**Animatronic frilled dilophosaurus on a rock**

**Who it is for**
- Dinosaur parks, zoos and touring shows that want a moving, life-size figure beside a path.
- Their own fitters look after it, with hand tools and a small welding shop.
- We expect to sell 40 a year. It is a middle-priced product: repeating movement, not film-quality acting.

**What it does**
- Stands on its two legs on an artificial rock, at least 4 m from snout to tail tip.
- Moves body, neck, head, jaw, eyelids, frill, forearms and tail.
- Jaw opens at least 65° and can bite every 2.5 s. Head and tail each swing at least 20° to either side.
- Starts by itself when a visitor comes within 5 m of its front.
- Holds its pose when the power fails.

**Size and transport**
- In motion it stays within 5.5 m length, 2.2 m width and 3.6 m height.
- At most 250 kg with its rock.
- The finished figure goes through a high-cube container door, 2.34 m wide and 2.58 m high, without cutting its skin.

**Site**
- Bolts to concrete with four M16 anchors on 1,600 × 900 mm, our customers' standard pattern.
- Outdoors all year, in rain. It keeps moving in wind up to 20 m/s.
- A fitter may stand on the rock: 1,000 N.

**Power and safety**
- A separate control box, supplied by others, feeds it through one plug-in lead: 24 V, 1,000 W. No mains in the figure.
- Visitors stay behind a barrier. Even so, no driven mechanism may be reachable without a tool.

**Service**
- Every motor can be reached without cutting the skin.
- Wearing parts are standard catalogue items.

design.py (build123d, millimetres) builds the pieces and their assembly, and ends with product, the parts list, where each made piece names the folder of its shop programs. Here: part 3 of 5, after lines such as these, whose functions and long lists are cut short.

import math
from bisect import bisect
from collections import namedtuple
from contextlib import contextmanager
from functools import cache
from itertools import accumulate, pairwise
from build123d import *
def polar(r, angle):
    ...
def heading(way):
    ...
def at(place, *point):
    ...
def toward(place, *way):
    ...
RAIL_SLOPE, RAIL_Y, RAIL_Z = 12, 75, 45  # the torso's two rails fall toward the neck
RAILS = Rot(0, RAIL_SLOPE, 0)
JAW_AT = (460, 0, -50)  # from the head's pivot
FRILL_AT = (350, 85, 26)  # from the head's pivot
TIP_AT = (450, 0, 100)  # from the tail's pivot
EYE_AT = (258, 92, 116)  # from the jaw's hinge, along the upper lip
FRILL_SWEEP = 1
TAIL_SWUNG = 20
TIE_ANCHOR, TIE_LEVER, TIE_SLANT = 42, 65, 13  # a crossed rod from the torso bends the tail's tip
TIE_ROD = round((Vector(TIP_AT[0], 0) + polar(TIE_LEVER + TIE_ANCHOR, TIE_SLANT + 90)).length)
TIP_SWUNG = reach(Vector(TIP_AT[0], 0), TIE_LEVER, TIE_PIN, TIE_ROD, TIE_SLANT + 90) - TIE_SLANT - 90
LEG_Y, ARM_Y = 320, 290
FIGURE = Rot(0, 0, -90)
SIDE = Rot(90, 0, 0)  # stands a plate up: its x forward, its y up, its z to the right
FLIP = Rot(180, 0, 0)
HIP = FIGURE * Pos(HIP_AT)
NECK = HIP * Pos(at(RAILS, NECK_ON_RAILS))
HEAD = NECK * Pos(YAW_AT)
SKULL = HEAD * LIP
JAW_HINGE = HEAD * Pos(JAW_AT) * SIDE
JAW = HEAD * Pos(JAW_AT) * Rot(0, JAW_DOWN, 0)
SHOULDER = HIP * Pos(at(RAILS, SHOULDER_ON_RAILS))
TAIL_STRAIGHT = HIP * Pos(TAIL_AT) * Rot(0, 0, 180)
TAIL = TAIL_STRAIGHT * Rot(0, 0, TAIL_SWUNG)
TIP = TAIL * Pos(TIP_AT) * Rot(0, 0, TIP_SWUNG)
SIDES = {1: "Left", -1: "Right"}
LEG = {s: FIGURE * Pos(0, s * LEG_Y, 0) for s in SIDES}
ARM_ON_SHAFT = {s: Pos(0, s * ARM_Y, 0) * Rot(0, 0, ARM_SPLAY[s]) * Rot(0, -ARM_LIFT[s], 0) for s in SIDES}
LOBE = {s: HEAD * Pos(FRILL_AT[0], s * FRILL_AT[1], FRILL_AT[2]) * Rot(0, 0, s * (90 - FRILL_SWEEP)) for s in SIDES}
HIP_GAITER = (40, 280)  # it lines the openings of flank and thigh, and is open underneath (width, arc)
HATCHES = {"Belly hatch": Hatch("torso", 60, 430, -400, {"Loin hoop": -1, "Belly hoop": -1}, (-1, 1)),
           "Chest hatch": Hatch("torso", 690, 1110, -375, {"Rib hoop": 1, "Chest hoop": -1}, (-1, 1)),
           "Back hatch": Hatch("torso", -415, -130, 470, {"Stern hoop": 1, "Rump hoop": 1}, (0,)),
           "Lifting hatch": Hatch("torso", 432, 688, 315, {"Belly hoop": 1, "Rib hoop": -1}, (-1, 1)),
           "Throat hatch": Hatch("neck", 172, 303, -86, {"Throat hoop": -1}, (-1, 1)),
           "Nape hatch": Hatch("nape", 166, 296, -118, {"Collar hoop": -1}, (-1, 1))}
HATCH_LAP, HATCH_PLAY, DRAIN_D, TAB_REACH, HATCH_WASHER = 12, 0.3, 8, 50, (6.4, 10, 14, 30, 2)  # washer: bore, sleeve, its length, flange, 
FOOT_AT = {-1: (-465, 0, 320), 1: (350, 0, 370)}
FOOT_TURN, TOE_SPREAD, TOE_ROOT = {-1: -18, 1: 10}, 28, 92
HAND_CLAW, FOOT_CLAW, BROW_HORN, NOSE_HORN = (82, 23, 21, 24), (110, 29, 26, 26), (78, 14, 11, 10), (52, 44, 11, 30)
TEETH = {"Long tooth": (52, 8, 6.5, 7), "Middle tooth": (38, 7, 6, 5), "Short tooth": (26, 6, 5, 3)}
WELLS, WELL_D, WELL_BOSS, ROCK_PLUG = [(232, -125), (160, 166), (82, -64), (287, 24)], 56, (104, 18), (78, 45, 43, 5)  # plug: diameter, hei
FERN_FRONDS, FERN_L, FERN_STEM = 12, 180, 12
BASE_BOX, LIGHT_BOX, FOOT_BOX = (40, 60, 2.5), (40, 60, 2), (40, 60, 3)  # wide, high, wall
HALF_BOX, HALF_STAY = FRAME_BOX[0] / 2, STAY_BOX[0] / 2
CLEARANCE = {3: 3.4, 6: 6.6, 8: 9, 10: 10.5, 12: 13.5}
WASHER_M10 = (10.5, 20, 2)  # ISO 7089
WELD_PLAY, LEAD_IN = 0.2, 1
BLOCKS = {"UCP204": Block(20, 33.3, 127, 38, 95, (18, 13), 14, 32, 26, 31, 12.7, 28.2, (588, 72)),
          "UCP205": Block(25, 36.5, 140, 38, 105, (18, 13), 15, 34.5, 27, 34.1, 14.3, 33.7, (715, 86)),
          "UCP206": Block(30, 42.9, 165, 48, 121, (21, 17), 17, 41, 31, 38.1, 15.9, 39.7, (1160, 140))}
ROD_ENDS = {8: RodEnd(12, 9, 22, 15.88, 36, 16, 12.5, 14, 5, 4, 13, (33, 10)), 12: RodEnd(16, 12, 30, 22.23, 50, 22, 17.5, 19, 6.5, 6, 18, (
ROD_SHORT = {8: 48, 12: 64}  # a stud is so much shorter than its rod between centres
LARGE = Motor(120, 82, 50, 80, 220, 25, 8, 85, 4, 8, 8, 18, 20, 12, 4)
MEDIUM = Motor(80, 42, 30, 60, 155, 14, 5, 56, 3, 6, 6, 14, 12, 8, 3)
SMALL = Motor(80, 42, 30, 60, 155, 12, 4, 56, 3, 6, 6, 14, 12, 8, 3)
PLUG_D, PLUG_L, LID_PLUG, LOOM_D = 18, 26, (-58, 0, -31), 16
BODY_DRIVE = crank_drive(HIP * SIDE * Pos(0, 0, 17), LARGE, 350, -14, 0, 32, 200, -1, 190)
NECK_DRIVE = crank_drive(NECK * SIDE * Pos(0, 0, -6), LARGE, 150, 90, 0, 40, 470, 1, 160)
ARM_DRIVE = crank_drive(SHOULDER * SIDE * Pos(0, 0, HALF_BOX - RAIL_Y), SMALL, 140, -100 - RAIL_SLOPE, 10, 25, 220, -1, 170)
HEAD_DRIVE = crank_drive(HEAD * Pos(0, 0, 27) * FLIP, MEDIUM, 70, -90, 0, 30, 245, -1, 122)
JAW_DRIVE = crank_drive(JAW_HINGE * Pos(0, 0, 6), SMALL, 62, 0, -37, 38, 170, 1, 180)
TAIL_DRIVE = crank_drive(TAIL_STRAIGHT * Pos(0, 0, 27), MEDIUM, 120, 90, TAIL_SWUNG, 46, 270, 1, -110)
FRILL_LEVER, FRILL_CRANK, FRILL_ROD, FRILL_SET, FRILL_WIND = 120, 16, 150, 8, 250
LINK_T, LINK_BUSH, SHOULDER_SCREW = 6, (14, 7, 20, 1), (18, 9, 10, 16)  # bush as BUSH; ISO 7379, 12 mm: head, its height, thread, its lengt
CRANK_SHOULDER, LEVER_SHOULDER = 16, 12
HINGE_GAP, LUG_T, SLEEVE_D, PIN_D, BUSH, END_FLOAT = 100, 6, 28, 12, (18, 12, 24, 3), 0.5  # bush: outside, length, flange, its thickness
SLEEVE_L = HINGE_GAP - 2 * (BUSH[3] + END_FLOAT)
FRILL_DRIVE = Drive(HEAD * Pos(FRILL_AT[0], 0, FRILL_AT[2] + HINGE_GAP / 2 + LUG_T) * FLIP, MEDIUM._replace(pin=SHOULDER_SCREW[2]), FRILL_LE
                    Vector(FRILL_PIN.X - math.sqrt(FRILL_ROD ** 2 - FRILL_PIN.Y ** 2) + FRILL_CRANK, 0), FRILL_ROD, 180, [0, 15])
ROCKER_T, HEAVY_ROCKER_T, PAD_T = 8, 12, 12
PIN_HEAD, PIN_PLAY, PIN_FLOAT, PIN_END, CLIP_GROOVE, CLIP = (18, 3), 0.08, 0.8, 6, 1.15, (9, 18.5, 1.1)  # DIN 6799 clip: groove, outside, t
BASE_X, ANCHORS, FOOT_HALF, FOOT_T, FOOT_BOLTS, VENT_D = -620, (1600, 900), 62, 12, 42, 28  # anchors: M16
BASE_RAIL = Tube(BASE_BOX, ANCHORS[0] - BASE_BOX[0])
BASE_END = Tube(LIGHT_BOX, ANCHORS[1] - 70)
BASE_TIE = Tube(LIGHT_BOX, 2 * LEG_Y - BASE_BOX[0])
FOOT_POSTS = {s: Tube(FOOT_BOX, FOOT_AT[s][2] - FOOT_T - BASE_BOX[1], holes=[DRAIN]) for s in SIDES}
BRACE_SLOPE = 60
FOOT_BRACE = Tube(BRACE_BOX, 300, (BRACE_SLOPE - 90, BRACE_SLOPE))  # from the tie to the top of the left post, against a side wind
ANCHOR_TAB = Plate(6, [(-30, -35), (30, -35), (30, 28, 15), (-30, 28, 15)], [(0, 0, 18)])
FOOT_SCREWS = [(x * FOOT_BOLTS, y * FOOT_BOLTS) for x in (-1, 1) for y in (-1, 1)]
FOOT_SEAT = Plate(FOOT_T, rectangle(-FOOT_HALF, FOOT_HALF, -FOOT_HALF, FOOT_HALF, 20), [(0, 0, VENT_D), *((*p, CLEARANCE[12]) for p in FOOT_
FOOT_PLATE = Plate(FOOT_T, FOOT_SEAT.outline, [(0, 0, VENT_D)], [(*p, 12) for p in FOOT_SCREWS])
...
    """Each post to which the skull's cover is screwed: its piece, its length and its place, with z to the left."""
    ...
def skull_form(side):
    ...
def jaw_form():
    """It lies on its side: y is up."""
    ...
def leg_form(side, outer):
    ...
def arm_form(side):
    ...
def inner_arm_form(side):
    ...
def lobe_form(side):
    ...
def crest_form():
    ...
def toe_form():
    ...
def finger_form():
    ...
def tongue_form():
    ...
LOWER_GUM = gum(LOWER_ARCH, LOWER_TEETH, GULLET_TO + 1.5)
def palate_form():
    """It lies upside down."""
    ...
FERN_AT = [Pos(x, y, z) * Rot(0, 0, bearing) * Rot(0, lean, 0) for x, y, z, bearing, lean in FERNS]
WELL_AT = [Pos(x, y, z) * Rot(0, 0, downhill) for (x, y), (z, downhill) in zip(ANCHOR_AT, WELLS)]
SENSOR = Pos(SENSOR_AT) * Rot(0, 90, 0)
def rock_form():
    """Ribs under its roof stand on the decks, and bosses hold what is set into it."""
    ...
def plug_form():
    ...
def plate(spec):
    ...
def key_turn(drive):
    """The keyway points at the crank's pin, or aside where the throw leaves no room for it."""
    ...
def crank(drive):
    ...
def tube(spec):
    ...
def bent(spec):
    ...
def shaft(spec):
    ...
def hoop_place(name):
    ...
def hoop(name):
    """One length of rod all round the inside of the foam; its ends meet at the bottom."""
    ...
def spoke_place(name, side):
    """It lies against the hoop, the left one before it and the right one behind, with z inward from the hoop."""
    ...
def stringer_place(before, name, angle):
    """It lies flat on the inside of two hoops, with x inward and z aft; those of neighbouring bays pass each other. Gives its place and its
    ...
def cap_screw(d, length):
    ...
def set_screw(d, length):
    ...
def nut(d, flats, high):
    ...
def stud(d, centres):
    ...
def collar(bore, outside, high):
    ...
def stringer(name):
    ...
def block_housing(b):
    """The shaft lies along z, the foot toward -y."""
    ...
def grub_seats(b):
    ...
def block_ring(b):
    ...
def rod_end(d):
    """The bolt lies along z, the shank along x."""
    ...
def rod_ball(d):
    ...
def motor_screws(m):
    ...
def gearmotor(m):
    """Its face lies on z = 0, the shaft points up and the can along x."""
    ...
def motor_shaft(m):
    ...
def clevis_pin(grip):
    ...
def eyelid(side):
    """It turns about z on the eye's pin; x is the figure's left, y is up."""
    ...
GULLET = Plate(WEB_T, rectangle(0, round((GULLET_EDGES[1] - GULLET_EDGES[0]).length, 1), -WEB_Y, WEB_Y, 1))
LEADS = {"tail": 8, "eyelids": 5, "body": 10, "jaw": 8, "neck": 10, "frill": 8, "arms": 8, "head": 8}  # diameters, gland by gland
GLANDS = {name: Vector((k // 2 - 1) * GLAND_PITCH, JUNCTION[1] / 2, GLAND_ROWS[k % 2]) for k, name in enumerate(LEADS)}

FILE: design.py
GLAND_SIZES = {5: (15, 18), 8: (20, 22), 10: (24, 25), LOOM_D: (30, 30)}  # EN 62444 M12, M16, M20 and M25 for each lead: across flats, height
STRIP, STRIP_Y = (164, 42, 58), 5  # the loom's cores fan out to it from a channel 41 wide, the leads' from one of 31
LOOM_GLAND = Vector(-JUNCTION[0] / 2, -37, 30)


def make_junction_box():
    with BuildPart() as box:
        Box(*JUNCTION, align=BOTTOM)
        fillet(box.edges().filter_by(Axis.Z), 5)
        with Locations((0, 0, 3)):
            Box(JUNCTION[0] - 6, JUNCTION[1] - 6, JUNCTION[2], align=BOTTOM, mode=Mode.SUBTRACT)
        with Locations((0, STRIP_Y, 3)):
            Box(*STRIP, align=BOTTOM)  # the row of terminals
        with Locations(*JUNCTION_EARS):
            Box(20, 20, 4, align=BOTTOM)
            Hole(CLEARANCE[6] / 2)
        for spot, way, d in (*((GLANDS[name], Vector(0, 1), d) for name, d in LEADS.items()), (LOOM_GLAND, Vector(-1, 0), LOOM_D)):
            flats, high = GLAND_SIZES[d]
            with BuildSketch(Plane(spot - way * 8, x_dir=(0, 0, 1), z_dir=way)):
                RegularPolygon(flats / 2, 6, major_radius=False, rotation=30)  # the gland's hexagon and its lock nut
            extrude(amount=13)
            add(rod(spot, way, high, flats - 1))
            add(rod(spot - way * 9, way, high + 10, d + 0.4), mode=Mode.SUBTRACT)
    return box.part


def make_junction_lid():
    with BuildPart() as lid:
        with BuildSketch(Plane.XY.offset(JUNCTION[2])):
            RectangleRounded(*JUNCTION[:2], 5)
        extrude(amount=4)
    return lid.part


def make_loom_socket():
    with BuildPart() as shell:
        Cylinder(SOCKET_D / 2 + 6, 4, align=TOP)
        Cylinder(SOCKET_D / 2, 44)
        with Locations((0, 0, 8)):
            Cylinder(SOCKET_D / 2 - 4, 20, align=BOTTOM, mode=Mode.SUBTRACT)
        with Locations((0, SOCKET_D / 2 - 4, 8)):
            Box(4, 4, 12, align=BOTTOM)  # key
    return shell.part


def make_sensor():
    with BuildPart() as sensor:
        Cylinder(9, 60, align=TOP)
        Cylinder(17, 12, align=BOTTOM)
        with Locations((0, 0, 12)):
            Cone(13, 7, 9, align=BOTTOM)  # lens
    return sensor.part


def make_deck_mesh():
    spots, start, length = range(-MESH // 2, MESH // 2 + 1, MESH_PITCH), -MESH / 2 - MESH_WIRE, MESH + 2 * MESH_WIRE
    with BuildPart() as mesh:
        add([rod((x, start, -MESH_WIRE / 2), (0, 1, 0), length, MESH_WIRE) for x in spots])
        add([rod((start, y, MESH_WIRE / 2 - MESH_HIGH), (1, 0, 0), length, MESH_WIRE) for y in spots])
    return mesh.part


def frond(length, rise):
    """One leaf, which starts so many degrees above level and arches over."""
    edge = [(length * (0.18 + 0.041 * k), 3 if k % 2 == 0 else 4 + 0.15 * length * math.sin(math.pi * (k + 5) / 25.5)) for k in range(21)]
    outline = Face(Wire.make_polygon([(0, 2, -50), *((x, y, -50) for x, y in edge), *((x, -y, -50) for x, y in edge[::-1]), (0, -2, -50)]))
    arch = Solid.make_cylinder(1.7 * length, 100, Plane((0, -50, -1.7 * length), z_dir=(0, 1, 0), x_dir=(0, 0, -1)))
    core = Solid.make_cylinder(1.7 * length - 1.5, 100, Plane((0, -50, -1.7 * length), z_dir=(0, 1, 0), x_dir=(0, 0, -1)))
    return Rot(0, -rise, 0) * ((Pos(0, 0, -50) * Solid.extrude(outline, (0, 0, 110))) & (arch - core))


def make_fern():
    leaves = [frond(FERN_L * f, rise) for f, rise in ((1, 40), (0.9, 62), (0.8, 80))]
    with BuildPart() as fern:
        Cylinder(FERN_STEM / 2, 30, align=TOP)
        Cylinder(15, 16, align=BOTTOM)
        add([Rot(0, 0, 360 * k / FERN_FRONDS) * Pos(10, 0, 10) * leaves[k % 3] for k in range(FERN_FRONDS)])
    return fern.part


def make_base_rail():
    return tube(BASE_RAIL)


def make_base_tie():
    return tube(BASE_TIE)


def make_base_end():
    return tube(BASE_END)


def make_left_foot_post():
    return tube(FOOT_POSTS[1])


def make_right_foot_post():
    return tube(FOOT_POSTS[-1])


def make_foot_brace():
    return tube(FOOT_BRACE)


def make_pelvis_beam():
    return tube(PELVIS_BEAM)


def make_torso_rail():
    return tube(TORSO_RAIL)


def make_cross_member():
    return tube(CROSS_MEMBER)


def make_mast():
    return tube(MAST)


def make_tail_post():
    return tube(TAIL_POST)


def make_front_stay():
    return tube(FRONT_STAY)


def make_rear_stay():
    return tube(REAR_STAY)


def make_neck_beam():
    return tube(NECK_BEAM)


def make_neck_post():
    return tube(NECK_POST)


def make_head_beam():
    return tube(HEAD_BEAM)


def make_hinge_post():
    return tube(HINGE_POST)


def make_motor_post():
    return tube(MOTOR_POST)


def make_tail_beam():
    return tube(TAIL_BEAM)


def make_frill_rib():
    return collar(RIB_D - 2 * RIB_WALL, RIB_D, RIB_L)


def make_anchor_tab():
    return plate(ANCHOR_TAB)


def make_socket_plate():
    return plate(SOCKET_PLATE)


def make_foot_seat():
    return plate(FOOT_SEAT)


def make_foot_plate():
    return plate(FOOT_PLATE)


def make_pelvis_end_plate():
    return plate(PELVIS_END_PLATE)


def make_leg_cap():
    return plate(LEG_CAP)


def make_hip_pad():
    return plate(HIP_PAD)


def make_pelvis_plate():
    return plate(PELVIS_PLATE)


def make_hip_cheek():
    return plate(HIP_CHEEK)


def make_spring_lug():
    return plate(SPRING_LUG)


def make_lifting_lug():
    return plate(LIFTING_LUG)


def make_bearing_pad():
    return plate(BEARING_PAD)


def make_neck_motor_plate():
    return plate(NECK_MOTOR_PLATE)


def make_arm_motor_plate():
    return plate(ARM_MOTOR_PLATE)


def make_tail_motor_plate():
    return plate(TAIL_MOTOR_PLATE)


def make_tie_lug():
    return plate(TIE_LUG)


def make_body_rocker():
    return plate(BODY_ROCKER)


def make_arm_rocker():
    return plate(ARM_ROCKER)


def make_neck_rocker():
    return plate(NECK_ROCKER)


def make_neck_lug():
    return plate(NECK_LUG)


def make_head_motor_plate():
    return plate(HEAD_MOTOR_PLATE)


def make_head_rocker():
    return plate(HEAD_ROCKER)


def make_frill_yoke():
    return plate(FRILL_YOKE)


def make_frill_motor_plate():
    return plate(FRILL_MOTOR_PLATE)


def make_frill_rocker():
    with BuildPart() as lever:
        add(plate(FRILL_ROCKER))
        with Locations(Rot(0, 0, 180 - FRILL_SET + FRILL_SWEEP)):  # the fan's root passes through its hub unnotched
            Box(SLEEVE_D, FRILL_FAN.t + WELD_PLAY, ROCKER_T, align=(Align.MIN, Align.CENTER, Align.MIN), mode=Mode.SUBTRACT)
    return lever.part


def make_frill_fan():
    return plate(FRILL_FAN)


def make_skull_plate():
    return plate(SKULL_PLATE)


def make_eye_bracket():
    return plate(EYE_BRACKET)


def make_jaw_cheek():
    return plate(JAW_CHEEK)


def make_tail_rocker():
    return plate(TAIL_ROCKER)


def make_tail_lug():
    return plate(TAIL_LUG)


def make_tip_rocker():
    return plate(TIP_ROCKER)


def make_tip_gusset():
    return plate(TIP_GUSSET)


def make_hatch_tab():
    return plate(HATCH_TAB)


def make_body_crank():
    return crank(BODY_DRIVE)


def make_neck_crank():
    return crank(NECK_DRIVE)


def make_arms_crank():
    return crank(ARM_DRIVE)


def make_head_crank():
    return crank(HEAD_DRIVE)


def make_jaw_crank():
    return crank(JAW_DRIVE)


def make_frill_crank():
    return crank(FRILL_DRIVE)


def make_frill_link():
    return plate(FRILL_LINK)


def make_tail_crank():
    return crank(TAIL_DRIVE)


def make_eyelid_link():
    return plate(LID_LINK_PLATE)


def make_left_leg_pipe():
    return bent(LEG_PIPES[1])


def make_right_leg_pipe():
    return bent(LEG_PIPES[-1])

def make_rear_bow():
    return bent(BOWS["Rear bow"])


def make_front_bow():
    return bent(BOWS["Front bow"])


def make_left_arm_bone():
    return bent(ARM_BONES[1])


def make_right_arm_bone():
    return bent(ARM_BONES[-1])


def make_snout_tube():
    return bent(SNOUT_TUBE)


def make_lip_tube():
    return bent(LIP_TUBE)


def make_jaw_loop():
    return bent(JAW_LOOP)


def make_tail_spine():
    return bent(TAIL_SPINE)


def make_stern_hoop():
    return bent(hoop("Stern hoop"))


def make_rump_hoop():
    return bent(hoop("Rump hoop"))


def make_loin_hoop():
    return bent(hoop("Loin hoop"))


def make_belly_hoop():
    return bent(hoop("Belly hoop"))


def make_rib_hoop():
    return bent(hoop("Rib hoop"))


def make_shoulder_hoop():
    return bent(hoop("Shoulder hoop"))


def make_chest_hoop():
    return bent(hoop("Chest hoop"))


def make_neck_hoop():
    return bent(hoop("Neck hoop"))


def make_throat_hoop():
    return bent(hoop("Throat hoop"))


def make_nape_hoop():
    return bent(hoop("Nape hoop"))


def make_collar_hoop():
    return bent(hoop("Collar hoop"))


def make_root_hoop():
    return bent(hoop("Root hoop"))


def make_tail_hoop():
    return bent(hoop("Tail hoop"))


def make_short_spoke():
    return collar(SPOKE_D - 2 * SPOKE_WALL, SPOKE_D, SPOKES["Short spoke"])


def make_spoke():
    return collar(SPOKE_D - 2 * SPOKE_WALL, SPOKE_D, SPOKES["Spoke"])


def make_short_stringer():
    return stringer("Short stringer")


def make_stringer():
    return stringer("Stringer")


def make_long_stringer():
    return stringer("Long stringer")


def make_hip_shaft():
    return shaft(HIP_SHAFT)


def make_neck_shaft():
    return shaft(NECK_SHAFT)


def make_yaw_shaft():
    return shaft(YAW_SHAFT)


def make_arm_shaft():
    return shaft(ARM_SHAFT)


def make_spring_bar():
    return shaft(SPRING_BAR)


def make_hinge_pin():
    return clevis_pin(HINGE_GAP + 2 * LUG_T)


def make_jaw_pin():
    return clevis_pin(HINGE_GAP + 2 * ROCKER_T)


def make_left_torso_skin():
    return carved(torso_form(1))


def make_left_neck_skin():
    return carved(neck_form(1))


def make_left_nape_skin():
    return carved(nape_form(1))


def make_left_collar():
    return carved(collar_form(1))


def make_left_skull_skin():
    return carved(skull_form(1))


def make_left_tail_skin():
    return carved(tail_form(1))


def make_left_tail_tip_skin():
    return carved(tip_form(1))


def make_left_outer_leg_skin():
    return carved(leg_form(1, True))


def make_left_inner_leg_skin():
    return carved(leg_form(1, False))


def make_left_outer_arm_skin():
    return carved(arm_form(1))


def make_left_inner_arm_skin():
    return carved(inner_arm_form(1))


def make_left_eyelid():
    return eyelid(1)


def make_right_torso_skin():
    return carved(torso_form(-1))


def make_right_neck_skin():
    return carved(neck_form(-1))


def make_right_nape_skin():
    return carved(nape_form(-1))


def make_right_collar():
    return carved(collar_form(-1))


def make_right_skull_skin():
    return carved(skull_form(-1))


def make_right_tail_skin():
    return carved(tail_form(-1))


def make_right_tail_tip_skin():
    return carved(tip_form(-1))


def make_right_outer_leg_skin():
    return carved(leg_form(-1, True))


def make_right_inner_leg_skin():
    return carved(leg_form(-1, False))


def make_right_outer_arm_skin():
    return carved(arm_form(-1))


def make_right_inner_arm_skin():
    return carved(inner_arm_form(-1))


def make_right_eyelid():
    return eyelid(-1)


def make_frill_skin_a():
    return carved(lobe_form(1))


def make_frill_skin_b():
    return carved(lobe_form(-1))


def make_jaw_skin():
    return carved(jaw_form())


def make_throat():
    return carved(throat_form())


def make_crest():
    return carved(crest_form())


def make_palate():
    return carved(palate_form())


def make_tongue():
    return carved(tongue_form())


def make_toe():
    return carved(toe_form())


def make_finger():
    return carved(finger_form())


def make_rock():
    return carved(rock_form())


def make_belly_hatch():
    return carved(hatch_form("Belly hatch"))


def make_chest_hatch():
    return carved(hatch_form("Chest hatch"))


def make_back_hatch():
    return carved(hatch_form("Back hatch"))


def make_lifting_hatch():
    return carved(hatch_form("Lifting hatch"))


def make_throat_hatch():
    return carved(hatch_form("Throat hatch"))


def make_nape_hatch():
    return carved(hatch_form("Nape hatch"))


def make_rock_plug():
    return carved(plug_form())


def make_lower_gum():
    return plate(LOWER_GUM)


def make_gullet():
    return plate(GULLET)


def make_long_tooth():
    return spike(*TEETH["Long tooth"])


def make_middle_tooth():
    return spike(*TEETH["Middle tooth"])


def make_short_tooth():
    return spike(*TEETH["Short tooth"])


def make_hand_claw():
    return spike(*HAND_CLAW)


def make_foot_claw():
    return spike(*FOOT_CLAW)


def make_brow_horn():
    return spike(*BROW_HORN)


def make_nose_horn():
    return spike(*NOSE_HORN)


def make_large_gearmotor():
    return gearmotor(LARGE)


def make_large_gearmotor_shaft():
    return motor_shaft(LARGE)


def make_slow_gearmotor():
    return gearmotor(MEDIUM)


def make_slow_gearmotor_shaft():
    return motor_shaft(MEDIUM)


def make_quick_gearmotor():
    return gearmotor(SMALL)


def make_quick_gearmotor_shaft():
    return motor_shaft(SMALL)


def make_ucp204_housing():
    return block_housing(BLOCKS["UCP204"])


def make_ucp204_inner_ring():
    return block_ring(BLOCKS["UCP204"])


def make_ucp205_housing():
    return block_housing(BLOCKS["UCP205"])


def make_ucp205_inner_ring():
    return block_ring(BLOCKS["UCP205"])


def make_ucp206_housing():
    return block_housing(BLOCKS["UCP206"])


def make_ucp206_inner_ring():
    return block_ring(BLOCKS["UCP206"])


def make_rod_end_m8():
    return rod_end(8)


def make_rod_end_ball_m8():
    return rod_ball(8)


def make_lock_nut_m8():
    return nut(8, ROD_ENDS[8].nut_flats, ROD_ENDS[8].nut)


def make_rod_end_m12():
    return rod_end(12)


def make_rod_end_ball_m12():
    return rod_ball(12)


def make_lock_nut_m12():
    return nut(12, ROD_ENDS[12].nut_flats, ROD_ENDS[12].nut)


def make_spacer_m8():
    return collar(8.2, 11, SMALL.spacer)


def make_spacer_m12():
    return collar(12.2, 16, LARGE.spacer)


def make_body_stud():
    return stud(12, BODY_DRIVE.rod)


def make_neck_stud():
    return stud(12, NECK_DRIVE.rod)


def make_arms_stud():
    return stud(8, ARM_DRIVE.rod)


def make_head_stud():
    return stud(8, HEAD_DRIVE.rod)


def make_jaw_stud():
    return stud(8, JAW_DRIVE.rod)


def make_tail_stud():
    return stud(8, TAIL_DRIVE.rod)


def make_tie_stud():
    return stud(8, TIE_ROD)


def make_screw_m3x8():
    return cap_screw(3, 8)


def make_screw_m6x12():
    return cap_screw(6, 12)


def make_screw_m6x16():
    return cap_screw(6, 16)


def make_screw_m6x25():
    return cap_screw(6, 25)


def make_screw_m6x30():
    return cap_screw(6, 30)


def make_screw_m8x20():
    return cap_screw(8, 20)


def make_screw_m8x25():
    return cap_screw(8, 25)


def make_screw_m8x30():
    return cap_screw(8, 30)


def make_screw_m12x25():
    return cap_screw(12, 25)


def make_screw_m12x35():
    return cap_screw(12, 35)


def make_screw_m12x40():
    return cap_screw(12, 40)


def make_screw_m14x35():
    return cap_screw(14, 35)


def make_grub_screw():
    return set_screw(6, 5)


def make_set_screw_m6():
    return set_screw(6, 10)


def make_set_screw_m3():
    return set_screw(3, 6)


def make_washer_m14():
    return collar(15, 28, 2.5)


def make_nylon_nut_m6():
    return nut(6, 10, 7)


def make_washer_m10():
    return collar(*WASHER_M10)


def make_nylon_nut_m10():
    return nut(10, 16, 11.4)


def make_lock_nut_m10():
    return nut(10, 16, 5)


def make_lock_nut_m5():
    return nut(5, 8, 2.5)


def make_nut_m3():
    return nut(3, *LID_NUT)


def make_socket_nut():
    return nut(SOCKET_D, 58, 7)


# ======================================================================== putting it together
PLACES, BODIES, JOINS, JOINTS, LOOPS, SPRINGS, MOTORS, OPEN_STEPS = {}, {"frame": []}, [], [], [], [], {}, [[]]
X, Y, Z = Vector(1, 0, 0), Vector(0, 1, 0), Vector(0, 0, 1)
UPRIGHT, ACROSS, TO_Y = Rot(0, -90, 0), Rot(0, 0, 90), Rot(-90, 0, 0)


def copy_of(piece, body, place):
    PLACES.setdefault(piece, []).append(place)
    BODIES.setdefault(body, []).append(f"{piece}-{len(PLACES[piece])}")
    return BODIES[body][-1]


def step(names, place, way, travel):
    moves = {"path": [toward(place, move) for move in way]} if isinstance(way, list) else {"from": toward(place, way.normalized()), "travel": travel}
    OPEN_STEPS[-1].append({"put": names, **moves})


def between_hoops(place, way):
    """What was put last first comes that way through the cage."""
    last = OPEN_STEPS[-1][-1]
    last["path"] = [*(last.get("path") or [last.pop("from") * last.pop("travel")]), toward(place, way.normalized() * 600)]


def put(piece, body, place, way=Z, travel=80, **joins):
    """The next copy of a piece: it comes from way, in its own axes, and is joined to the copies named by kind."""
    name = copy_of(piece, body, place)
    step([name], place, way, travel)
    JOINS.extend([name, other, kind] for kind, others in joins.items() for other in ([others] if isinstance(others, str) else others))
    return name


def put_all(piece, body, places, way=Z, travel=50):
    names = [copy_of(piece, body, place) for place in places]
    step(names, places[0], way, travel)
    return names


def put_unit(parts, place, way=Z, travel=80):
    names = [copy_of(piece, body, place * Rot(0, 0, turn)) for piece, body, turn in parts]
    step(names, place, way, travel)
    return names


@contextmanager
def group(name, place, way, travel=300):
    """What is put inside it is built aside, and then brought in as one."""
    OPEN_STEPS.append([])
    yield
    steps = OPEN_STEPS.pop()
    OPEN_STEPS[-1].append({"group": name, "steps": steps})
    step([f"@{name}"], place, way, travel)


def hinge(name, on, moves, place, limits=None):
    JOINTS.append({"name": name, "type": "hinge", "on": on, "moves": moves, "at": place.position, "axis": toward(place, Z), **({"range": limits} if limits else {})})


def seats(axis, span):
    return [axis * Rot(0, turn, 0) * Pos(0, 0, span) for turn in (0, 180)]


# For each shaft in pillow blocks: their size and their two places.
BEARINGS = {"torso": ("UCP206", seats(HIP * SIDE, HIP_BLOCK_Y)), "neck": ("UCP205", seats(NECK * RAILS * SIDE, RAIL_Y)),
            "arms": ("UCP204", seats(SHOULDER * RAILS * SIDE * Rot(0, 0, 180), RAIL_Y)),
            "head": ("UCP204", seats(HEAD * Pos(0, 0, HEAD_SHAFT_Z) * Rot(0, 0, -90), YAW_SPAN)),
            "tail": ("UCP204", seats(TAIL_STRAIGHT * Pos(0, 0, TAIL_SHAFT_Z) * Rot(0, 0, -90), YAW_SPAN))}


def weld_pads(on, moves, tubes):
    size, places = BEARINGS[moves]
    piece, spec = ("Hip pad", HIP_PAD) if moves == "torso" else ("Bearing pad", BEARING_PAD)
    for place, under in zip(places, tubes):
        put(piece, on, place * Pos(0, -BLOCKS[size].high - spec.t, 0) * TO_Y, weld=under)


def slide_on_blocks(on, moves):
    size, places = BEARINGS[moves]
    b = BLOCKS[size]
    for place in places:
        put_unit([(f"{size} housing", on, 0), (f"{size} inner ring", moves, 0)], place, travel=120)
        for seat in grub_seats(b):
            put("Grub screw", moves, place * seat * Pos(0, 0, b.bore / 2 + 4.99), [Z * 6, X * -40])


def bolt_down_blocks(on, moves):
    size, places = BEARINGS[moves]
    b = BLOCKS[size]
    feet = [place * Pos(s * (b.pitch if moves == "torso" else PAD_PITCH) / 2, b.foot - b.high, 0) * TO_Y for place in places for s in SIDES]
    if moves == "torso":
        put_all("Washer M14", on, feet)
        put_all("Screw M14x35", on, [foot * Pos(0, 0, 2.5) for foot in feet])
    else:
        put_all("Flange bolt", on, feet, travel=90 if moves in ("head", "tail") else 50)


def shortest(lengths, needed):
    return next(name for name, length in lengths.items() if length >= needed)


def weld_stringers(before, name, body, link, *hoops):
    bars = []
    for angle in (s * a for a in HOOPS[name].stringers for s in SIDES):
        place, span = stringer_place(before, name, angle)
        piece = shortest(STRINGERS, span + HOOP_D)
        bars.append(put(piece, body, link * place, [X * 20, Z * -STRINGERS[piece]], weld=[f"{before}-1", *hoops]))
    return bars


def weld_cage(names, body, link, tubes, half, travel=400):
    """Hoops slide on along the right and left tube that carry them, whose inner faces lie half from the middle."""
    for before, name in pairwise([None, *names]):
        if not HOOPS[name].face:
            put(name, body, link * hoop_place(name), weld=weld_stringers(before, name, body, link))
            continue
        slope, _, above = HOOPS[name].face
        right, left = (spoke_place(name, s) for s in (-1, 1))
        spoke = shortest(SPOKES, left.position.Y - half)
        first = put(spoke, body, link * right, Y * above, 20, weld=tubes[0])
        band = put(name, body, link * hoop_place(name), toward(hoop_place(name).inverse() * Rot(0, slope, 0), X), travel, weld=first)
        put(spoke, body, link * left, Y * above, 20, weld=[tubes[-1], band])
        weld_stringers(before, name, body, link, band)
    for band, place in (tab for hatch in HATCHES for tab in tab_places(hatch) if tab[0] in names):
        put("Hatch tab", body, link * place * Pos(0, 0, -HATCH_TAB.t / 2), travel=20, weld=f"{band}-1")


def rocker_place(drive, t=ROCKER_T):
    return drive.plane * Rot(0, 0, drive.angle) * Pos(0, 0, drive.motor.crank_z + drive.motor.crank_t - t)


def fit_motor(name, on, drive, kind, aside, gap):
    """The gearmotor comes in by the moves aside, its screws and crank through the gap; gives the place of the crank's pin on its outer face."""
    m, middle = drive.motor, drive.plane * Pos(drive.centre)
    case, arm = middle * Rot(0, 0, drive.lie), middle * Rot(0, 0, drive.turn) * Pos(0, 0, m.crank_z)
    MOTORS[name] = put_unit([(f"{kind} gearmotor", on, 0), (f"{kind} gearmotor shaft", f"{name} crank", drive.turn + key_turn(drive) - drive.lie)], case, [Z * -(m.crank_z + m.crank_t + 3), *aside])
    put_all("Screw M8x20" if m is LARGE else "Screw M6x16", on, [case * Pos(p.X, p.Y, m.plate) for p in motor_screws(m)], travel=60)
    between_hoops(drive.plane, gap)
    put(f"{name.capitalize()} crank", f"{name} crank", arm, [Z * 25, Y * 40])
    between_hoops(drive.plane, gap)
    put("Set screw M6", f"{name} crank", arm * Pos(-m.shaft / 2 - 9.99, 0, m.crank_t / 2) * UPRIGHT, travel=15)
    hinge(f"{name} crank", on, f"{name} crank", middle)
    return arm * Pos(drive.crank, 0, m.crank_t)


def fit_rod(name, stud, on, moves, start, end, m, over=False, way=Z):
    """A rod from the pin at start to the one at end, set by half turns of its ends to suit the welded frame. over: the lever at its end lies above it."""
    d, e, span = m.pin, ROD_ENDS[m.pin], at(start.inverse(), end)
    length = math.hypot(span.X, span.Y)
    near = start * Rot(0, 0, heading(span)) * Pos(0, 0, m.spacer + e.wide / 2)
    far = near * Pos(length, 0, 0) * Rot(0, 0, 180) * Rot(180 * over, 0, 0)
    for eye, body in ((near, on), (far, moves)):
        put(f"Spacer M{d}", body, eye * Pos(0, 0, -e.wide / 2 - m.spacer), travel=15)
    with group(f"{name} rod", near, way, 40):
        put(stud, f"{name} rod", near * Pos(ROD_SHORT[d] / 2, 0, 0) * UPRIGHT)
        for eye, body in ((near, on), (far, moves)):
            put(f"Lock nut M{d}", f"{name} rod", eye * Pos(e.long + e.nut, 0, 0) * UPRIGHT * Rot(0, 0, 30), travel=30)
            put_unit([(f"Rod end M{d}", f"{name} rod", 0), (f"Rod end ball M{d}", body, 0)], eye, -X, 30)
    bolt_through(moves, far * Pos(0, 0, e.wide / 2), m)
    hinge(f"{name} rod", on, f"{name} rod", near)
    LOOPS.append({"between": [f"{name} rod", moves], "at": far.position, "axis": toward(near, Z)})
    return near * Pos(0, 0, e.wide / 2)


def bolt_through(body, top, m):
    """A rod end's screw, through a tapped lever and locked behind it."""
    screw, lever = ("Screw M12x40", HEAVY_ROCKER_T) if m is LARGE else ("Screw M8x30", ROCKER_T)
    put(screw, body, top, travel=40)
    put(f"Lock nut M{m.pin}", body, top * FLIP * Pos(0, 0, ROD_ENDS[m.pin].wide + m.spacer + lever), [Z * 8, Y * 20])


def fit_drive(name, on, moves, drive, kind, aside, gap=Z, **how):
    pin = fit_motor(name, on, drive, kind, aside, gap)
    top = fit_rod(name, f"{name.capitalize()} stud", f"{name} crank", moves, pin, at(drive.plane, polar(drive.rocker, drive.angle)), drive.motor, **how)
    put("Screw M12x35" if drive.motor is LARGE else "Screw M8x25", f"{name} crank", top, travel=40)


def press_bushes(body, middle, sleeve):
    for turn in (0, 180):
        put("Bush", body, middle * Rot(turn, 0, 0) * Pos(0, 0, SLEEVE_L / 2), travel=20, press=sleeve)


def pin_hinge(piece, body, middle, lug):
    put(piece, body, middle * Pos(0, 0, (HINGE_GAP + PIN_FLOAT) / 2 + lug), travel=130)
    put("Clip", body, middle * Pos(0, 0, -lug - (HINGE_GAP + PIN_FLOAT + CLIP_GROOVE + CLIP[2]) / 2) * Rot(0, 0, 180), -X, 20)


def hook_springs(plane, start, end):
    """A pair of springs, hooked in slack and drawn up by the nuts of their eyebolts; start and end are each a body and its bar's place in the plane."""
    eye = SPRING_FITTED - SPRING_SEAT / 2 + EYEBOLT[2] / 2 - EYEBOLT[3]
    for s in SIDES:
        line = plane * Pos(0, 0, s * SPRING_Y) * Pos(start[1]) * Rot(0, 0, heading(end[1] - start[1]) + 90) * SIDE
        with group(f"eyebolt {len(SPRINGS) + 1}", line, -Z, EYEBOLT[1]):
            put("Eyebolt", end[0], line * Pos(0, 0, eye))
            put("Lock nut M10", end[0], line * Pos(0, 0, SPRING_SPAN - ANCHOR_BAR[0] / 2) * FLIP, -Z, EYEBOLT[1])
        put("Washer M10", end[0], line * Pos(0, 0, SPRING_SPAN + ANCHOR_BAR[0] / 2), travel=53)
        put("Nylon nut M10", end[0], line * Pos(0, 0, SPRING_SPAN + ANCHOR_BAR[0] / 2 + 2), travel=51)
        spring = put("Balance spring", start[0], line, Y * s, 40)
        SPRINGS.append({"copy": spring, "from": [start[0], at(line, 0, 0, -SPRING_SEAT / 2)], "to": [end[0], at(line, 0, 0, SPRING_FITTED - SPRING_SEAT / 2)]})


def build_base():
    high, wide = BASE_BOX[1], BASE_BOX[0]
    rails = {-1: put("Base rail", "frame", FIGURE * Pos(BASE_X + wide / 2, -LEG_Y, high / 2))}
    tie = put("Base tie", "frame", FIGURE * Pos(FOOT_AT[1][0], -BASE_TIE.length / 2, high / 2) * ACROSS, weld=rails[-1])
    rails[1] = put("Base rail", "frame", FIGURE * Pos(BASE_X + wide / 2, LEG_Y, high / 2), weld=tie)
    for x in (BASE_X + ANCHORS[0], BASE_X):
        end = put("Base end", "frame", FIGURE * Pos(x, -BASE_END.length / 2, high / 2) * ACROSS, weld=rails.values())
        for s in SIDES:
            put("Anchor tab", "frame", FIGURE * Pos(x, s * ANCHORS[1] / 2, 0) * Rot(0, 0, 90 - 90 * s), weld=end)
    panel = FIGURE * Pos(BASE_X, -LEG_Y, high) * Rot(0, 0, -90) * SIDE
    put("Socket plate", "frame", panel, Y, weld=end)
    for s, side in SIDES.items():
        post = put(f"{side} foot post", "frame", LEG[s] * Pos(FOOT_AT[s][0], 0, high) * UPRIGHT, X, weld=rails[s])
        if s > 0:
            heel = Pos(FOOT_AT[s][0], -FOOT_BOX[0] / 2 - polar(FOOT_BRACE.length, BRACE_SLOPE).X, high)
            put("Foot brace", "frame", LEG[s] * heel * ACROSS * Rot(0, -BRACE_SLOPE, 0), weld=[tie, post])
        put("Foot seat", "frame", LEG[s] * Pos(FOOT_AT[s]) * Pos(0, 0, -FOOT_T), weld=post)
    decks = []
    for name, (top, places) in DECKS.items():
        bows = [put(name, "frame", FIGURE * Pos(top[0] + x, 0, 0), weld=rails.values()) for x in places]
        decks.append(put("Deck mesh", "frame", FIGURE * Pos(top), weld=bows))
    put("Loom socket", "frame", panel * Pos(0, SOCKET_Z, 0), -Z, 40)
    put("Socket nut", "frame", panel * Pos(0, SOCKET_Z, SOCKET_PLATE.t), travel=30)
    rock = put("Rock", "frame", FIGURE, travel=500, glue=["Foot seat-1", "Foot seat-2", *decks])
    put("Sensor", "frame", FIGURE * SENSOR, glue=rock)
    for well in WELL_AT:
        put("Rock plug", "frame", FIGURE * well * Pos(0, 0, ROCK_PLUG[3]), travel=110, press=rock)


def build_legs():
    with group("legs", FIGURE, Z):
        beam = put("Pelvis beam", "frame", HIP * Pos(0, -PELVIS_BEAM.length / 2, PELVIS_Z) * ACROSS)
        keel = put("Pelvis plate", "frame", BODY_DRIVE.plane, travel=400, weld=beam)
        put("Anchor bar", "frame", HIP * SIDE * Pos(HIP_SPRING_LOW) * Rot(0, 0, HIP_SPRING_SLANT), travel=200, weld=keel)
        for end in seats(HIP * Pos(0, 0, PELVIS_Z) * SIDE, PELVIS_BEAM.length / 2):
            put("Pelvis end plate", "frame", end, weld=beam)
        weld_pads("frame", "torso", [beam, beam])
        for s, side in SIDES.items():
            cap = put("Leg cap", "frame", LEG[s] * Pos(LEG_TOP), -Z, weld=beam)
            pipe = put(f"{side} leg pipe", "frame", LEG[s], -Z, weld=cap)
            put("Foot plate", "frame", LEG[s] * Pos(FOOT_AT[s]), -Z, weld=pipe)
    put_all("Screw M12x25", "frame", [LEG[s] * Pos(FOOT_AT[s]) * Pos(x, y, -FOOT_T) * FLIP for s in SIDES for x, y in FOOT_SCREWS])  # the base stands on trestles
    put_unit([("Junction box", "frame", 0), ("Junction lid", "frame", 0)], JUNCTION_PLACE)
    put_all("Screw M6x12", "frame", [JUNCTION_PLACE * Pos(x, y, 4) for x, y in JUNCTION_EARS])


JUNCTION_PLACE = BODY_DRIVE.plane * Pos(*JUNCTION_AT, LARGE.plate)


def build_torso():
    hinge("body", "frame", "torso", HIP * SIDE, BODY_DRIVE.range)
    ladder = HIP * RAILS
    with group("torso", HIP, [Z * 80, X * 185, Z * 600]):
        rails = [put("Torso rail", "torso", ladder * Pos(RAIL_FROM, -RAIL_Y, RAIL_Z))]
        rungs = [put("Cross member", "torso", ladder * Pos(u, -CROSS_MEMBER.length / 2, RAIL_Z) * ACROSS, weld=rails) for u in CROSS_MEMBERS]
        rails.append(put("Torso rail", "torso", ladder * Pos(RAIL_FROM, RAIL_Y, RAIL_Z), Y, weld=rungs))
        weld_cage(TORSO_HOOPS, "torso", HIP, rails, RAIL_Y - HALF_BOX, 2000)
        cheeks = [put("Hip cheek", "torso", place, weld=rail) for place, rail in zip(seats(ladder * SIDE, RAIL_Y + HALF_BOX), rails)]
        put("Hip shaft", "torso", HIP * SIDE, travel=300, weld=cheeks)
        lugs = [put("Spring lug", "torso", place, -Y, weld=rail) for place, rail in zip(seats(ladder * SIDE * Pos(HIP_SPRING_ON_RAILS), RAIL_Y - HALF_BOX - SPRING_LUG.t), rails)]
        put("Spring bar", "torso", HIP * SIDE * Pos(HIP_SPRING_HIGH), travel=200, weld=lugs)
        mast = put("Mast", "torso", ladder * Pos(0, 0, RAIL_TOP) * UPRIGHT, X, weld=rungs[1])
        post = put("Tail post", "torso", HIP * Pos(TAIL_POST_X, 0, TAIL_POST_Z) * UPRIGHT, X, weld=rungs[0])
        put("Tail motor plate", "torso", TAIL_DRIVE.plane, Y, weld=post)
        put("Tie lug", "torso", TAIL_DRIVE.plane * Pos(0, 0, MEDIUM.crank_z + MEDIUM.crank_t - ROCKER_T), -Y, weld=post)
        stay = put("Front stay", "torso", ladder * Pos(HALF_STAY, 0, STAY_Z) * Rot(0, FRONT_STAY_SLOPE, 0), [toward(Rot(0, -FRONT_STAY_SLOPE, 0), Z * 80), X * -30], weld=[mast, rungs[2]])
        put("Lifting lug", "torso", HIP * Pos(LIFTING_AT) * SIDE, travel=30, weld=stay)
        put("Rear stay", "torso", HIP * Pos(REAR_STAY_AT) * Rot(0, REAR_STAY_SLOPE, 0), Y, weld=[mast, post])
        holder = put("Neck motor plate", "torso", NECK_DRIVE.plane, Y, weld=rungs[2:4])
        put("Anchor bar", "torso", NECK * SIDE * Pos(SPRING_REAR) * Rot(0, 0, NECK_SPRING_SLANT), travel=120, weld=holder)
        put("Arm motor plate", "torso", ARM_DRIVE.plane, toward(Rot(0, 0, -RAIL_SLOPE), -Y), weld=rails[1])
        put("Body rocker", "torso", rocker_place(BODY_DRIVE, HEAVY_ROCKER_T) * Pos(BODY_DRIVE.rocker, 0, 0) * Rot(0, 0, -BODY_DRIVE.angle - RAIL_SLOPE), -Y, weld=rails[0])
        weld_pads("torso", "neck", rails)
        weld_pads("torso", "arms", rails)
        weld_pads("torso", "tail", [post, post])
        slide_on_blocks("frame", "torso")
    bolt_down_blocks("frame", "torso")
    fit_drive("body", "frame", "torso", BODY_DRIVE, "Large", [Z * -90, X * 700], Z - Y)
    hook_springs(HIP * SIDE, ("torso", HIP_SPRING_HIGH), ("frame", HIP_SPRING_LOW))


def tie_leads(body, place, onto):
    name = copy_of("Cable tie", body, place * Plane.YZ.location)
    OPEN_STEPS[-1].append({"put": [name], "in_place": "tied"})
    JOINS.append([name, onto, "tie"])


def build_arms():
    hinge("arms", "torso", "arms", SHOULDER * SIDE, ARM_DRIVE.range)
    with group("arm shaft", SHOULDER * RAILS, -Z, 60):
        cross = put("Arm shaft", "arms", SHOULDER * SIDE)
        put("Arm rocker", "arms", rocker_place(ARM_DRIVE), -Z, 200, weld=cross)
        slide_on_blocks("torso", "arms")
    bolt_down_blocks("torso", "arms")
    fit_drive("arms", "torso", "arms", ARM_DRIVE, "Quick", [X * -70, Z * -400])


def build_neck():
    hinge("neck", "torso", "neck", NECK * SIDE, NECK_DRIVE.range)
    with group("neck", NECK, Z):
        beam = put("Neck beam", "neck", NECK * Rot(0, -NECK_RISE, 0) * Pos(-NECK_BEAM_BACK, 0, 0))
        weld_cage(["Neck hoop", "Throat hoop"], "neck", NECK, [beam], -HALF_BOX)
        pivot = put("Neck shaft", "neck", NECK * SIDE, travel=150, weld=beam)
        rocker = put("Neck rocker", "neck", rocker_place(NECK_DRIVE, HEAVY_ROCKER_T), travel=100, weld=[beam, pivot])
        lug = put("Neck lug", "neck", NECK * SIDE * Rot(0, 0, NECK_DRIVE.angle) * Pos(0, 0, -HALF_BOX - NECK_LUG.t), -Z, 100, weld=[beam, pivot])
        put("Spring bar", "neck", NECK * SIDE * Pos(SPRING_FRONT), travel=150, weld=[rocker, lug])
        post = put("Neck post", "neck", NECK * Pos(NECK_POST_X, 0, NECK_POST_Z) * UPRIGHT, -Z, weld=beam)
        put("Head motor plate", "neck", HEAD_DRIVE.plane, -Y, 45, weld=post)
        weld_pads("neck", "head", [post, post])
        slide_on_blocks("torso", "neck")
    bolt_down_blocks("torso", "neck")
    fit_drive("neck", "torso", "neck", NECK_DRIVE, "Large", [Z * -20, X * 450, X * 600 - Y * 300])
    hook_springs(NECK * SIDE, ("neck", SPRING_FRONT), ("torso", SPRING_REAR))


def build_head():
    hinge("head", "neck", "head", HEAD, HEAD_DRIVE.range)
    with group("head", HEAD, X):
        beam = put("Head beam", "head", HEAD * Pos(-BEAM_BACK, 0, JAW_AT[2]))
        weld_cage(["Nape hoop", "Collar hoop"], "head", HEAD, [beam], -HALF_BOX)
        pivot = put("Yaw shaft", "head", HEAD * Pos(0, 0, HEAD_SHAFT_Z), travel=120, weld=beam)
        put("Head rocker", "head", rocker_place(HEAD_DRIVE), -Z, 120, weld=pivot)
        sleeve = put("Hinge sleeve", "head", JAW_HINGE, weld=beam)
        yoke = put("Frill yoke", "head", FRILL_DRIVE.plane * Pos(0, 0, HINGE_GAP + LUG_T), -Z, weld=beam)
        post = put("Hinge post", "head", FRILL_DRIVE.plane * Pos(HINGE_POST_OFF, 0, LUG_T) * UPRIGHT, -X, weld=yoke)
        rear = put("Motor post", "head", FRILL_DRIVE.plane * Pos(FRILL_DRIVE.centre.X - MOTOR_POST_OFF, 0, LUG_T) * UPRIGHT, -X, weld=beam)
        put("Frill motor plate", "head", FRILL_DRIVE.plane, X, 300, weld=[post, rear])
        keel = put("Skull plate", "head", JAW_DRIVE.plane, Y, weld=beam)
        bracket = put("Eye bracket", "head", EYE_PLANE, weld=keel)
        snout = put("Snout tube", "head", SKULL, Y, 200, weld=keel)
        put("Lip tube", "head", SKULL, X, 500, weld=snout)
        for piece, _, place in cover_posts():
            put(piece, "head", SKULL * place, weld=snout if piece == "Snout post" else keel)
        for s in SIDES:
            put("Eye pin", "head", EYE_PLANE * Pos(s * EYE_AT[1], 0, 0), weld=bracket)
        press_bushes("head", JAW_HINGE, sleeve)
        slide_on_blocks("neck", "head")
    bolt_down_blocks("neck", "head")
    fit_drive("head", "neck", "head", HEAD_DRIVE, "Slow", [Y * 40, (X - Z) * 300], -X - Y)


def build_jaw():
    hinge("jaw", "head", "jaw", JAW_HINGE, JAW_DRIVE.range)
    with group("jaw", JAW, X):
        loop = put("Jaw loop", "jaw", JAW)
        for z in (HINGE_GAP / 2, -HINGE_GAP / 2 - ROCKER_T):
            put("Jaw cheek", "jaw", JAW * SIDE * Pos(0, 0, z), -X, weld=loop)
    pin_hinge("Jaw pin", "jaw", JAW_HINGE, ROCKER_T)
    fit_drive("jaw", "head", "jaw", JAW_DRIVE, "Quick", [Z * -90], over=True, way=[Y * 45, Z * 18, X * -160, Z * 60])

def build_frill():
    """Two flat links lie close under the crank on one shoulder screw; the left lever lies above them, the right one below."""
    parting, pins = MEDIUM.crank_z + MEDIUM.crank_t + WASHER_M10[2] + CRANK_SHOULDER / 2, {}
    for s, side in SIDES.items():
        body = f"{side.lower()} frill"
        lever = FRILL_DRIVE.plane * Pos(0, -s * FRILL_AT[1], parting - s * (LEVER_SHOULDER + ROCKER_T)) * Rot(90 - 90 * s, 0, 0) * Rot(0, 0, FRILL_DRIVE.angle)
        hinge(body, "head", body, LOBE[s] * Rot(90 - 90 * s, 0, 0), FRILL_DRIVE.range if s > 0 else [-1, FRILL_DRIVE.range[1]])
        with group(body, LOBE[s], X):
            sleeve = put("Hinge sleeve", body, LOBE[s])
            rocker = put("Frill rocker", body, lever, -Z, weld=sleeve)
            fan = put("Frill fan", body, LOBE[s] * SIDE * Pos(0, 0, -FRILL_FAN.t / 2), X, weld=[sleeve, rocker])
            for angle in RIB_ANGLES:
                put("Frill rib", body, LOBE[s] * Pos(FAN_X, 0, 0) * Rot(0, 90 - angle, 0) * Pos(0, 0, RIB_FROM), weld=fan)
            press_bushes(body, LOBE[s], sleeve)
        pin_hinge("Hinge pin", "head", LOBE[s], LUG_T)
        pins[body] = lever * Pos(FRILL_LEVER, 0, ROCKER_T)
    gap = X + Y * 4 + Z * 2
    face = fit_motor("frill", "head", FRILL_DRIVE, "Slow", [X * 100, Z * -200], gap)
    put("Washer M10", "frill crank", face, travel=15)
    between_hoops(FRILL_DRIVE.plane, gap)
    crank_pin = face * Pos(0, 0, WASHER_M10[2])
    for k, (body, pin) in enumerate(pins.items()):
        put("Spacer M12", body, pin, travel=10)
        link = crank_pin * Rot(0, 0, heading(at(crank_pin.inverse(), pin.position))) * Pos(0, 0, k * CRANK_SHOULDER / 2 + END_FLOAT + LINK_BUSH[3])
        outward = Y * (1 - 2 * k)
        with group(f"{body} link", link, [outward * 45 - X * 12, X * -140]):
            bar = put("Frill link", f"{body} rod", link)
            for x in (0, FRILL_ROD):
                put("Link bush", f"{body} rod", link * Pos(x, 0, 0) * FLIP, travel=20, press=bar)
        between_hoops(FRILL_DRIVE.plane, outward * 2 - X)
        put("Lever screw", body, pin, travel=30)
        put("Lock nut M10", body, pin * FLIP * Pos(0, 0, ROCKER_T), travel=30)
        hinge(f"{body} rod", "frill crank", f"{body} rod", link * Pos(0, 0, LINK_T / 2))
        LOOPS.append({"between": [f"{body} rod", body], "at": at(link, FRILL_ROD, 0, LINK_T / 2), "axis": toward(link, Z)})
    put("Crank screw", "frill crank", crank_pin, travel=40)
    between_hoops(FRILL_DRIVE.plane, gap)


PAST_SNOUT = [Z * 20, Y * 20]
HOME = EYE_PLANE * Pos(HOME_AT.X, HOME_AT.Y, LID_Z - HOME_GAP)


def build_eyes():
    MOTORS["eyelids"] = put_unit([("Eyelid motor", "head", 180), ("Eyelid motor shaft", "eyelid crank", LID_SET)], EYE_PLANE, [X * 10, Z * -15, X * 150])
    put_all("Screw M3x8", "head", [EYE_PLANE * Pos(-x, y, EYE_BRACKET.t) for x, y in LID_MOTOR_SCREWS])
    arm = EYE_PLANE * Rot(0, 0, LID_SET) * Pos(0, 0, LID_Z)
    put("Eyelid crank", "eyelid crank", arm, PAST_SNOUT)
    put("Set screw M3", "eyelid crank", arm * Pos(-8.5, 0, LID_LEVER_T / 2) * UPRIGHT, travel=15)
    hinge("eyelid crank", "head", "eyelid crank", arm)
    pin, face = polar(LID_CRANK, LID_SET), EYE_PLANE * Pos(0, 0, LID_Z + LID_LEVER_T)
    for k, (s, side) in enumerate(SIDES.items()):
        body, centre = f"{side.lower()} eyelid", Vector(s * EYE_AT[1], 0)
        end = centre + polar(LID_LEVER, LID_ANGLES[s])
        with group(f"{side.lower()} eye", EYE_PLANE, Z, 120):
            lid = put(f"{side} eyelid", body, EYE_PLANE * Pos(centre))
            if s > 0:
                put("Magnet", body, EYE_PLANE * Pos(HOME_AT.X, HOME_AT.Y, LID_Z), -Z, 20, glue=lid)
            put("Eye", "head", EYE_PLANE * Pos(centre.X, 0, EYE_AT[0] - EYE_BRACKET_X) * Rot(0, 0, 90 + 90 * s), Y * s, glue=f"Eye pin-{k + 1}")
        put("Nut M3", body, EYE_PLANE * Pos(end.X, end.Y, LID_Z + 0.4), [Z * -3, Y * 40 * s])
        link = face * Pos(pin.X, pin.Y, 0.3 + 2.9 * k) * Rot(0, 0, heading(end - pin))
        put("Eyelid link", f"{body} link", link, PAST_SNOUT)
        put("Link screw", body, face * Pos(end), travel=20)
        hinge(body, "head", body, EYE_PLANE * Pos(centre.X, 0, 30) * Rot(90 + 90 * s, 0, 0), LID_DRIVE.range)
        hinge(f"{body} link", "eyelid crank", f"{body} link", link)
        LOOPS.append({"between": [f"{body} link", body], "at": at(link, LID_LINK, 0, 0), "axis": toward(link, Z)})
    put("Link screw", "eyelid crank", face * Pos(pin), PAST_SNOUT)
    put("Home switch", "head", HOME, -Z, 20)
    put("Lock nut M5", "head", EYE_PLANE * Pos(HOME_AT) * FLIP, travel=30)


def build_tail():
    hinge("tail", "torso", "tail", TAIL, TAIL_DRIVE.range)
    knuckle, top = TIP * Pos(0, 0, TIP_HINGE_Z), TAIL * Pos(TIP_AT[0], 0, TAIL_BEAM_Z + HALF_BOX)
    with group("tail", TAIL_STRAIGHT, X):
        beam = put("Tail beam", "tail", TAIL * Pos(-BEAM_BACK, 0, TAIL_BEAM_Z))
        weld_cage(["Root hoop", "Tail hoop"], "tail", TAIL, [beam], -HALF_BOX)
        pivot = put("Yaw shaft", "tail", TAIL * Pos(0, 0, TAIL_SHAFT_Z), travel=120, weld=beam)
        put("Tail rocker", "tail", rocker_place(TAIL_DRIVE), travel=120, weld=pivot)
        lug = put("Tail lug", "tail", top, weld=beam)
        post = put("Hinge post", "tail", top * Pos(-HINGE_POST_OFF, 0, LUG_T) * UPRIGHT, X, weld=lug)
        put("Tail lug", "tail", top * Pos(0, 0, LUG_T + HINGE_GAP), weld=post)
        slide_on_blocks("torso", "tail")
    bolt_down_blocks("torso", "tail")
    fit_drive("tail", "torso", "tail", TAIL_DRIVE, "Slow", [Y * 90, X * 400 - Y * 200], X + Z)
    hinge("tail tip", "tail", "tail tip", knuckle, [-27, 2])
    face = TAIL_DRIVE.plane * Pos(0, 0, MEDIUM.crank_z + MEDIUM.crank_t)
    lever = face * Rot(0, 0, TAIL_SWUNG) * Pos(TIP_AT[0], 0, -ROCKER_T) * Rot(0, 0, TIP_SWUNG + TIE_SLANT + 90)
    with group("tail tip", TIP, X):
        sleeve = put("Hinge sleeve", "tail tip", knuckle)
        put("Tip rocker", "tail tip", lever, -Z, weld=sleeve)
        gusset = put("Tip gusset", "tail tip", TIP * SIDE * Pos(0, 0, -TIP_GUSSET.t / 2), X, weld=sleeve)
        put("Tail spine", "tail tip", TIP, toward(SIDE * SPINE, X), weld=gusset)
        press_bushes("tail tip", knuckle, sleeve)
    pin_hinge("Hinge pin", "tail", knuckle, LUG_T)
    bolt_through("torso", fit_rod("tie", "Tie stud", "torso", "tail tip", face * Pos(TIE_HOME), at(lever, TIE_LEVER, 0, 0), MEDIUM, way=[Z * 40, X * 700]), MEDIUM)


def glue_halves(piece, body, link, *onto, beside=(), way=(Y * 500,)):
    """Both halves are glued onto the same copies, and each to the half beside it."""
    left = put(f"Left {piece}", body, link, list(way), glue=[*onto, *beside[:1]])
    return [left, put(f"Right {piece}", body, link, [Vector(move.X, -move.Y, move.Z) for move in way], glue=[*onto, *beside[1:], left])]


def screw_hatch(name, body, link):
    put(name, body, link * hatch_place(name), travel=60)
    for _, place in tab_places(name):
        seat = link * place * Pos(TAB_REACH, 0, HATCH_TAB.t / 2 + HATCH_WASHER[2])
        put("Hatch washer", body, seat, travel=30)
        put("Screw M6x25", body, seat * Pos(0, 0, HATCH_WASHER[4]), travel=40)


def glue_finger(body, place, onto):
    put("Hand claw", body, place * FINGER_CLAW, X, glue=put("Finger", body, place, X, glue=onto))


def fit_arm(s):
    """It is dressed on the bench, pushed in through the armpit and bolted to the shaft through the chest's hatchway."""
    side, arm = SIDES[s], SHOULDER * ARM_ON_SHAFT[s]
    with group(f"{side.lower()} arm", SHOULDER, Y * s):
        bone = put(f"{side} arm bone", "arms", SHOULDER)
        inner = put(f"{side} inner arm skin", "arms", arm, Y * -s, glue=bone)
        outer = put(f"{side} outer arm skin", "arms", arm, Y * s, glue=[bone, inner])
        for k, finger in enumerate(FINGERS):
            glue_finger("arms", arm * finger, outer if s * (k - 1) >= 0 else inner)
    for y in ARM_BOLTS:
        bolt = SHOULDER * Pos(0, s * y, 0) * Rot(0, 90, 0)
        put("Screw M6x30", "arms", bolt * Pos(0, 0, ARM_BONES[s].d / 2), travel=40)
        put("Nylon nut M6", "arms", bolt * FLIP * Pos(0, 0, ARM_BONES[s].d / 2), travel=20)


def dress_body():
    for along in RAIL_STRAPS:
        tie_leads("torso", HIP * RAILS * Pos(along, -RAIL_Y, RAIL_Z), "Torso rail-1")
    tie_leads("head", HEAD * Pos(HEAD_STRAP, 0, JAW_AT[2]), "Head beam-1")
    halves = glue_halves("tail tip skin", "tail tip", TIP, "Tail spine-1")
    halves = glue_halves("tip gaiter", "tail tip", TIP, beside=halves)
    halves = glue_halves("tail skin", "tail", TAIL, "Root hoop-1", "Tail hoop-1", beside=halves, way=[polar(500, 90 - TAIL_SWUNG)])
    rear = glue_halves("tail gaiter", "tail", TAIL, beside=halves)
    halves = glue_halves("nape skin", "head", HEAD, "Nape hoop-1", "Collar hoop-1", way=[Y * 15, X * -2, Y * 500])
    halves = glue_halves("head gaiter", "head", HEAD, beside=halves)
    halves = glue_halves("neck skin", "neck", NECK, "Neck hoop-1", "Throat hoop-1", beside=halves)
    halves = glue_halves("neck gaiter", "neck", NECK, beside=halves)
    flanks = glue_halves("torso skin", "torso", HIP, *(f"{name}-1" for name in TORSO_HOOPS), beside=halves)
    for flank, cuff, (s, side) in zip(flanks, reversed(rear), SIDES.items()):  # the tail's halves are named looking aft
        JOINS.append([flank, cuff, "glue"])
        band = put("Hip gaiter", "frame", HIP * Pos(0, s * LEG_Y, 0) * Rot(90 * s, 0, 0) * Rot(0, 0, 90 * s - HIP_GAITER[1] / 2), -Z, glue=flank)
        inner = put(f"{side} inner leg skin", "frame", LEG[s], Y * -s, glue=[f"{side} leg pipe-1", band])
        outer = put(f"{side} outer leg skin", "frame", LEG[s], Y * s, 200, glue=[f"{side} leg pipe-1", inner])
        for k, toe in enumerate(TOES[s]):
            on = outer if s * (FOOT_TURN[s] + (k - 1) * TOE_SPREAD) > 0 else inner
            put("Foot claw", "frame", LEG[s] * toe * TOE_CLAW, X, 40, glue=put("Toe", "frame", LEG[s] * toe, X + Y / 4, glue=on))
        glue_finger("frame", LEG[s] * DEWCLAW[s], inner)
        fit_arm(s)
    for name, hatch in HATCHES.items():
        screw_hatch(name, *{"torso": ("torso", HIP), "neck": ("neck", NECK), "nape": ("head", HEAD)}[hatch.section])
    for fern in FERN_AT:
        put("Fern", "frame", FIGURE * fern, glue="Rock-1")
